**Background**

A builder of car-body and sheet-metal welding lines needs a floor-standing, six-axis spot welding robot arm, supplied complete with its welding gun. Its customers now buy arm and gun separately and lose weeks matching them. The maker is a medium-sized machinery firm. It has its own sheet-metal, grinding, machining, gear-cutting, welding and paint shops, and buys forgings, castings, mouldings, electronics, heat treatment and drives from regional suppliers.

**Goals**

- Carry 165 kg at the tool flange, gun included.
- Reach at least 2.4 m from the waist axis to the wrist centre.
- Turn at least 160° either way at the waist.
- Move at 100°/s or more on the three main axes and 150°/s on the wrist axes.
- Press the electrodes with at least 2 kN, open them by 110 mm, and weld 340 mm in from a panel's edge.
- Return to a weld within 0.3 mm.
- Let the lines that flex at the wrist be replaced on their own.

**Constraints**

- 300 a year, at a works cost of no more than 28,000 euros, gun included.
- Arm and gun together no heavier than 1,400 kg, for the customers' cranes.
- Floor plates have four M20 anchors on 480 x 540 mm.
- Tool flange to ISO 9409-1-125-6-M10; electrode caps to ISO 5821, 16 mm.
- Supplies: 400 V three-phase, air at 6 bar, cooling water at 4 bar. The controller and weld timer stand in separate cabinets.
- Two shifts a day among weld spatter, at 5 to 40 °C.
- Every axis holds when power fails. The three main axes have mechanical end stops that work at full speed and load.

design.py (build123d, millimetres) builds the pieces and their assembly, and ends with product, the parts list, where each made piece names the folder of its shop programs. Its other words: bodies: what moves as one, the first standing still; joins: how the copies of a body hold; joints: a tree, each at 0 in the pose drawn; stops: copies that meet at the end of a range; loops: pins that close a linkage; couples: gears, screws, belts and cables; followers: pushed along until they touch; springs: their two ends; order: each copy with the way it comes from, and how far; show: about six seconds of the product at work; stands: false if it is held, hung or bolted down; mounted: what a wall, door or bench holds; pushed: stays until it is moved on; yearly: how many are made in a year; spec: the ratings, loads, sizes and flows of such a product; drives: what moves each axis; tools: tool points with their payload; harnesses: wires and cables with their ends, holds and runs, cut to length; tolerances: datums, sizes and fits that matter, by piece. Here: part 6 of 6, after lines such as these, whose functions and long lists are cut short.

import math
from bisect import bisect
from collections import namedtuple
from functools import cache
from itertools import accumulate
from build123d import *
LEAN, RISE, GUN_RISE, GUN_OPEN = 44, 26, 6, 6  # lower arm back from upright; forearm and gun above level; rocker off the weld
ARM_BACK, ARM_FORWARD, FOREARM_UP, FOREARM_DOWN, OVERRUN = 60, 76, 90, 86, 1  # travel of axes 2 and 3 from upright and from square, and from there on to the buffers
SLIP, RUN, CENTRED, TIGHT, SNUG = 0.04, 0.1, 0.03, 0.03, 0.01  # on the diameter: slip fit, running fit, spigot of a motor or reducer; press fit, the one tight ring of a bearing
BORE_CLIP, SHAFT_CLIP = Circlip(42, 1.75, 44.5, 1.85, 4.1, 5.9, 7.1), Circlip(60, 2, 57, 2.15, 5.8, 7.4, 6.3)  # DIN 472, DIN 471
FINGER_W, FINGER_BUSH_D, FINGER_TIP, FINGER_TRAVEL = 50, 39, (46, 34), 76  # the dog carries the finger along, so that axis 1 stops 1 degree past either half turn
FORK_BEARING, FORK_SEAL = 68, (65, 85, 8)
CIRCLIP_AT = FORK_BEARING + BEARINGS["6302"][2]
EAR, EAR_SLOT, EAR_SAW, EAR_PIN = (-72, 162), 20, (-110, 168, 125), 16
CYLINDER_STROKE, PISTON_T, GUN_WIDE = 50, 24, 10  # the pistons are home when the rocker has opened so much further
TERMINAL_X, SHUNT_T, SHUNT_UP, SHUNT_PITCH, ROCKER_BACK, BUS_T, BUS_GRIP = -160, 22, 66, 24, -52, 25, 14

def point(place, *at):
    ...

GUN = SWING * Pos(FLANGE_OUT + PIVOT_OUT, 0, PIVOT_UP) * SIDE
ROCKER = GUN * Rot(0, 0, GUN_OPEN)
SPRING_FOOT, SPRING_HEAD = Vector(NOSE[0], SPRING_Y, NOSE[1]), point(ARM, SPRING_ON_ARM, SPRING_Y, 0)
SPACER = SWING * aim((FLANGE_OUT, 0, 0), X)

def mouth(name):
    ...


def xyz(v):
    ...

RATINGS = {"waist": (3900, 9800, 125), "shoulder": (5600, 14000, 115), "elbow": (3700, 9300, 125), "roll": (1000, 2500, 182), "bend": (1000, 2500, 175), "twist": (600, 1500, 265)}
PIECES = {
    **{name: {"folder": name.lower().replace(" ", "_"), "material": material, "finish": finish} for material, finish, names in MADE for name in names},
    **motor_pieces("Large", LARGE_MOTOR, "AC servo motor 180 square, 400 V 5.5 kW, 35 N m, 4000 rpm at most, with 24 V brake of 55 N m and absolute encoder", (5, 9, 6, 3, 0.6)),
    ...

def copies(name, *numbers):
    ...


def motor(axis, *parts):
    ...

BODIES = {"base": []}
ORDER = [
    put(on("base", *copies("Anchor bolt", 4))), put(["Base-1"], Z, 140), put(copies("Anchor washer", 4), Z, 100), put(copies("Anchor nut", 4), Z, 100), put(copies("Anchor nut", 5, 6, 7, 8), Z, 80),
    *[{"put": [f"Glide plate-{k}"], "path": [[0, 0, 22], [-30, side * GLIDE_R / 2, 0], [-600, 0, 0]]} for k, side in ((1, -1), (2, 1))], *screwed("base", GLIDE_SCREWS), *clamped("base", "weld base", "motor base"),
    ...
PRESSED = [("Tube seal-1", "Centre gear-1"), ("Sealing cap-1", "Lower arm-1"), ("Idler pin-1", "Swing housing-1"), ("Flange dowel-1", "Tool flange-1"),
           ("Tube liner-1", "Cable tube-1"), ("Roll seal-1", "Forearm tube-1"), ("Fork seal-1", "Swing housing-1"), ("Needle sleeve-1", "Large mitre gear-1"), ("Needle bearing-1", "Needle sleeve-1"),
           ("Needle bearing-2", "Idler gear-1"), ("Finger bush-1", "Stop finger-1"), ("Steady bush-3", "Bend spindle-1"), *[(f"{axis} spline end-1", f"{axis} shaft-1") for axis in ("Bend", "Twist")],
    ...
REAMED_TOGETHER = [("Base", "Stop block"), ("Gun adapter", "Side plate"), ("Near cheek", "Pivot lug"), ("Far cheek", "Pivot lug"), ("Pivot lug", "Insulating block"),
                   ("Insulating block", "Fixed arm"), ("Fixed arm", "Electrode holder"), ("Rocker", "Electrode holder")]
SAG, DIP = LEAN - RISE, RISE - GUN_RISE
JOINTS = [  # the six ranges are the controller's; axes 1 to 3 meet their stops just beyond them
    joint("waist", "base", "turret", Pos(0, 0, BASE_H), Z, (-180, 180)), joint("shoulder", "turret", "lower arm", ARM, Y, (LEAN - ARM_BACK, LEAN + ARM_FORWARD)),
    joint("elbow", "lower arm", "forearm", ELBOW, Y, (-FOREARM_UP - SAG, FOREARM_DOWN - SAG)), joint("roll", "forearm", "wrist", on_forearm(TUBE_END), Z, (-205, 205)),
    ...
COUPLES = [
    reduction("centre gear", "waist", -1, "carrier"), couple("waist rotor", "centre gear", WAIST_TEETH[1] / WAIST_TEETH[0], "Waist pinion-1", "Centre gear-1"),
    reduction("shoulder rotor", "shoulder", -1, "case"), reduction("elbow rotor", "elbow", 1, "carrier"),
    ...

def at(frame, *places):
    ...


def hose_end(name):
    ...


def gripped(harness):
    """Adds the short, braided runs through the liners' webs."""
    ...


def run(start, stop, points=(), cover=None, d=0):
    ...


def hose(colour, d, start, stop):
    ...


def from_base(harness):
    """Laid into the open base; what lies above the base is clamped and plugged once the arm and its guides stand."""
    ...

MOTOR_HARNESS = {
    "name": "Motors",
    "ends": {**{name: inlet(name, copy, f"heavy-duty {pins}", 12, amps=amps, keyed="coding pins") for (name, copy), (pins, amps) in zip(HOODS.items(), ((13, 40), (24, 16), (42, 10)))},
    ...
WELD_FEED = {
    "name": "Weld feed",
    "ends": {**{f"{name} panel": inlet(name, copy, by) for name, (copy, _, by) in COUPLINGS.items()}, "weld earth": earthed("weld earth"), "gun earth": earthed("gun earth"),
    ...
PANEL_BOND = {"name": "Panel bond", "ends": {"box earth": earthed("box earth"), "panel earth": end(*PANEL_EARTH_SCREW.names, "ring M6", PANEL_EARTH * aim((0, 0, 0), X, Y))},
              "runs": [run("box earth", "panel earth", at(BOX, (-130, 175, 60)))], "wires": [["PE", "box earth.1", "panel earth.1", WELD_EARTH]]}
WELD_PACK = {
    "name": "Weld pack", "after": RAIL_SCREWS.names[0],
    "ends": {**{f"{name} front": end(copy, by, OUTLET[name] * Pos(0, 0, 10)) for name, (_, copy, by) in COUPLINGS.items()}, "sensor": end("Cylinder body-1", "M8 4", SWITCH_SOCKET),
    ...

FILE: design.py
GUN_HOSES = [  # colour, from, to, and the way between
    ("red", "close", "closing port", [(-445, 85, -55), (-450, 120, -85), (-550, 140, -85)]), ("blue", "open", "opening port", [(-455, 92, -14), (-425, 130, -38)]),
    ("blue", "upper feed", "upper tip", [(-130, 110, -52), (-30, 200, -45), (130, 250, -25), (270, 215, 0)]), ("blue", "upper return", "upper holder", [(-120, 80, -42), (-50, 180, -40), (30, 215, -10)]),
    ("blue", "lower feed", "lower tip", [(-120, -200, 42), (0, -235, 30), (170, -218, 10), (280, -150, 0)]), ("blue", "lower return", "lower holder", [(-120, -195, -42), (0, -225, -25), (100, -205, -5)])]
HARNESSES = [*map(from_base, (gripped(MOTOR_HARNESS), gripped(WELD_FEED), PANEL_BOND)), gripped(WELD_PACK),
             *[{"name": f"Hose to {stop}", "ends": {start: hose_end(start), stop: hose_end(stop)}, "runs": [run(start, stop, at(GUN, *points))], "cables": [hose(colour, 8, start, stop)]}
               for colour, start, stop, points in GUN_HOSES]]

product = {
    "name": "Six-axis spot welding robot, 165 kg, with scissor gun",
    "yearly": 300,
    "pieces": PIECES,
    "bodies": BODIES,
    "joins": [[a, b, "press"] for a, b in PRESSED] + [["Drum end-1", "Rear drum-1", "weld"],  # TIG stitch welds
              *[[f"{axis} muff-1", f"{axis} spindle-1", "glue"] for axis in ("Bend", "Twist")], *[[name, "Stop rod-1", "glue"] for name in copies("Crush sleeve", 2)],  # retaining compound
              *[[f"Stop pad-{k}", f"Stop pad plate-{k}", "glue"] for k in (1, 2)],  # bonded by their maker
              ["Rating plate-1", "Connector box-1", "glue"], ["Zero plate-1", "Roll reducer case-1", "glue"], ["Fork circlip-1", "Wrist body-1", "snap"],
              ["Circlip-1", "Wrist body-1", "snap"], ["Circlip-2", "Swing housing-1", "snap"], *[[f"Cooling tube-{k}", f"Water baffle-{k}", "solder"] for k in (1, 2)],
              *[[f"{piece}-{k}", f"Electrode arm-{k}", join] for k in (1, 2) for piece, join in (("Electrode holder", "clamp"), ("Water baffle", "solder"), ("Electrode post", "solder"))]],  # silver solder, heated at the joint only
    "joints": JOINTS,
    "couples": COUPLES,
    "springs": [{"copy": "Shunt-1", "from": ["gun", xyz(point(GUN, TERMINAL_X + SHUNT_T / 2, -30, 0))], "to": ["rocker", xyz(point(ROCKER, ROCKER_BACK - SHUNT_T / 2, 24, 0))]}],
    "loops": [{"between": ["balancer rod", "lower arm"], "at": xyz(SPRING_HEAD), "axis": [0, 1, 0]}, {"between": ["piston", "rocker"], "at": xyz(point(ROCKER, *EAR, 0)), "axis": [0, 1, 0]}],

    "stops": [{"joint": name, "at": value, "between": between} for name, value, *between in (
        ("gun", -GUN_OPEN, "Electrode cap-2", "Electrode cap-1"), ("gun", GUN_WIDE, "Cylinder rod-1", "Cylinder body-1"),
        ("finger", -FINGER_TRAVEL, "Stop finger-1", "Crush sleeve-1"), ("finger", FINGER_TRAVEL, "Stop finger-1", "Crush sleeve-2"),
        ("shoulder", LEAN + ARM_FORWARD + OVERRUN, "Stop pad-1", "Turret-1"), ("shoulder", LEAN - ARM_BACK - OVERRUN, "Stop pad-2", "Turret-1"),
        ("elbow", FOREARM_DOWN + OVERRUN - SAG, "Elbow housing-1", "Buffer-1"), ("elbow", -FOREARM_UP - OVERRUN - SAG, "Elbow housing-1", "Buffer-2"))],
    "followers": [{"joint": "finger", "between": ["Stop finger-1", "Waist dog-1"], "pushed": True}],
    "drives": [{"joint": axis, "by": motor(axis, "stator", "rotor"), "rated": rated, "peak": peak, "speed": speed, "brake": True} | ({"with": "roll"} if axis in ("bend", "twist") else {})  # twist also goes with bend
               for axis, (rated, peak, speed) in RATINGS.items()] + [{"joint": "gun", "by": ["Cylinder body-1", "Cylinder rod-1"], "rated": 1070, "peak": 1070, "speed": 35}],  # 2.3 kN at the caps
    "tools": [{"on": "Tool flange-1", "at": xyz(SPACER.position), "payload_kg": 165}],  # the gun is part of this load, not on top of it
    "harnesses": HARNESSES,
    "order": ORDER,
    "tolerances": {"together": [*map(list, REAMED_TOGETHER), ["Twist shaft", "Twist spline end"]],
                   "Wrist body": {"features": [{"at": [(SHAFT_CLIP.d + SNUG) / 2, (FORK_BEARING + CIRCLIP_AT) / 2, 0], "size": [-0.02, 0.01]}]}},  # j7, for the fork's bearing
    "stands": False,
    "mounted": ["Base-1", *copies("Anchor bolt", 4)],  # the studs go on into the concrete
    "show": [
        {"move": {"waist": -25, "shoulder": 50, "elbow": -15, "bend": -18, "gun": GUN_WIDE}, "seconds": 1.2}, {"move": {"gun": -GUN_OPEN}, "seconds": 0.7}, {"move": {"twist": -45, "gun": GUN_WIDE}, "seconds": 0.7},
        {"move": {"waist": 25, "shoulder": 72, "elbow": -35, "roll": 48, "bend": 36, "twist": -90}, "seconds": 1.4}, {"move": {"gun": -GUN_OPEN}, "seconds": 0.7}, {"move": {"gun": GUN_WIDE}, "seconds": 0.7},
        {"move": {"waist": 0, "shoulder": 0, "elbow": 0, "roll": 0, "bend": 0, "twist": 0, "gun": 0}, "seconds": 1.6}],
    "spec": {"grams": 1_210_000, "volts": 400, "mates": [["Tool flange-1", "PCD 125"]],
             "flows": [{"of": "water", "bar": 4, "in": xyz(point(mouth(f"{side} tip"), 0, 0, -2)), "out": xyz(point(mouth(f"{side} holder"), 0, 0, -2))} for side in ("lower", "upper")]},
}
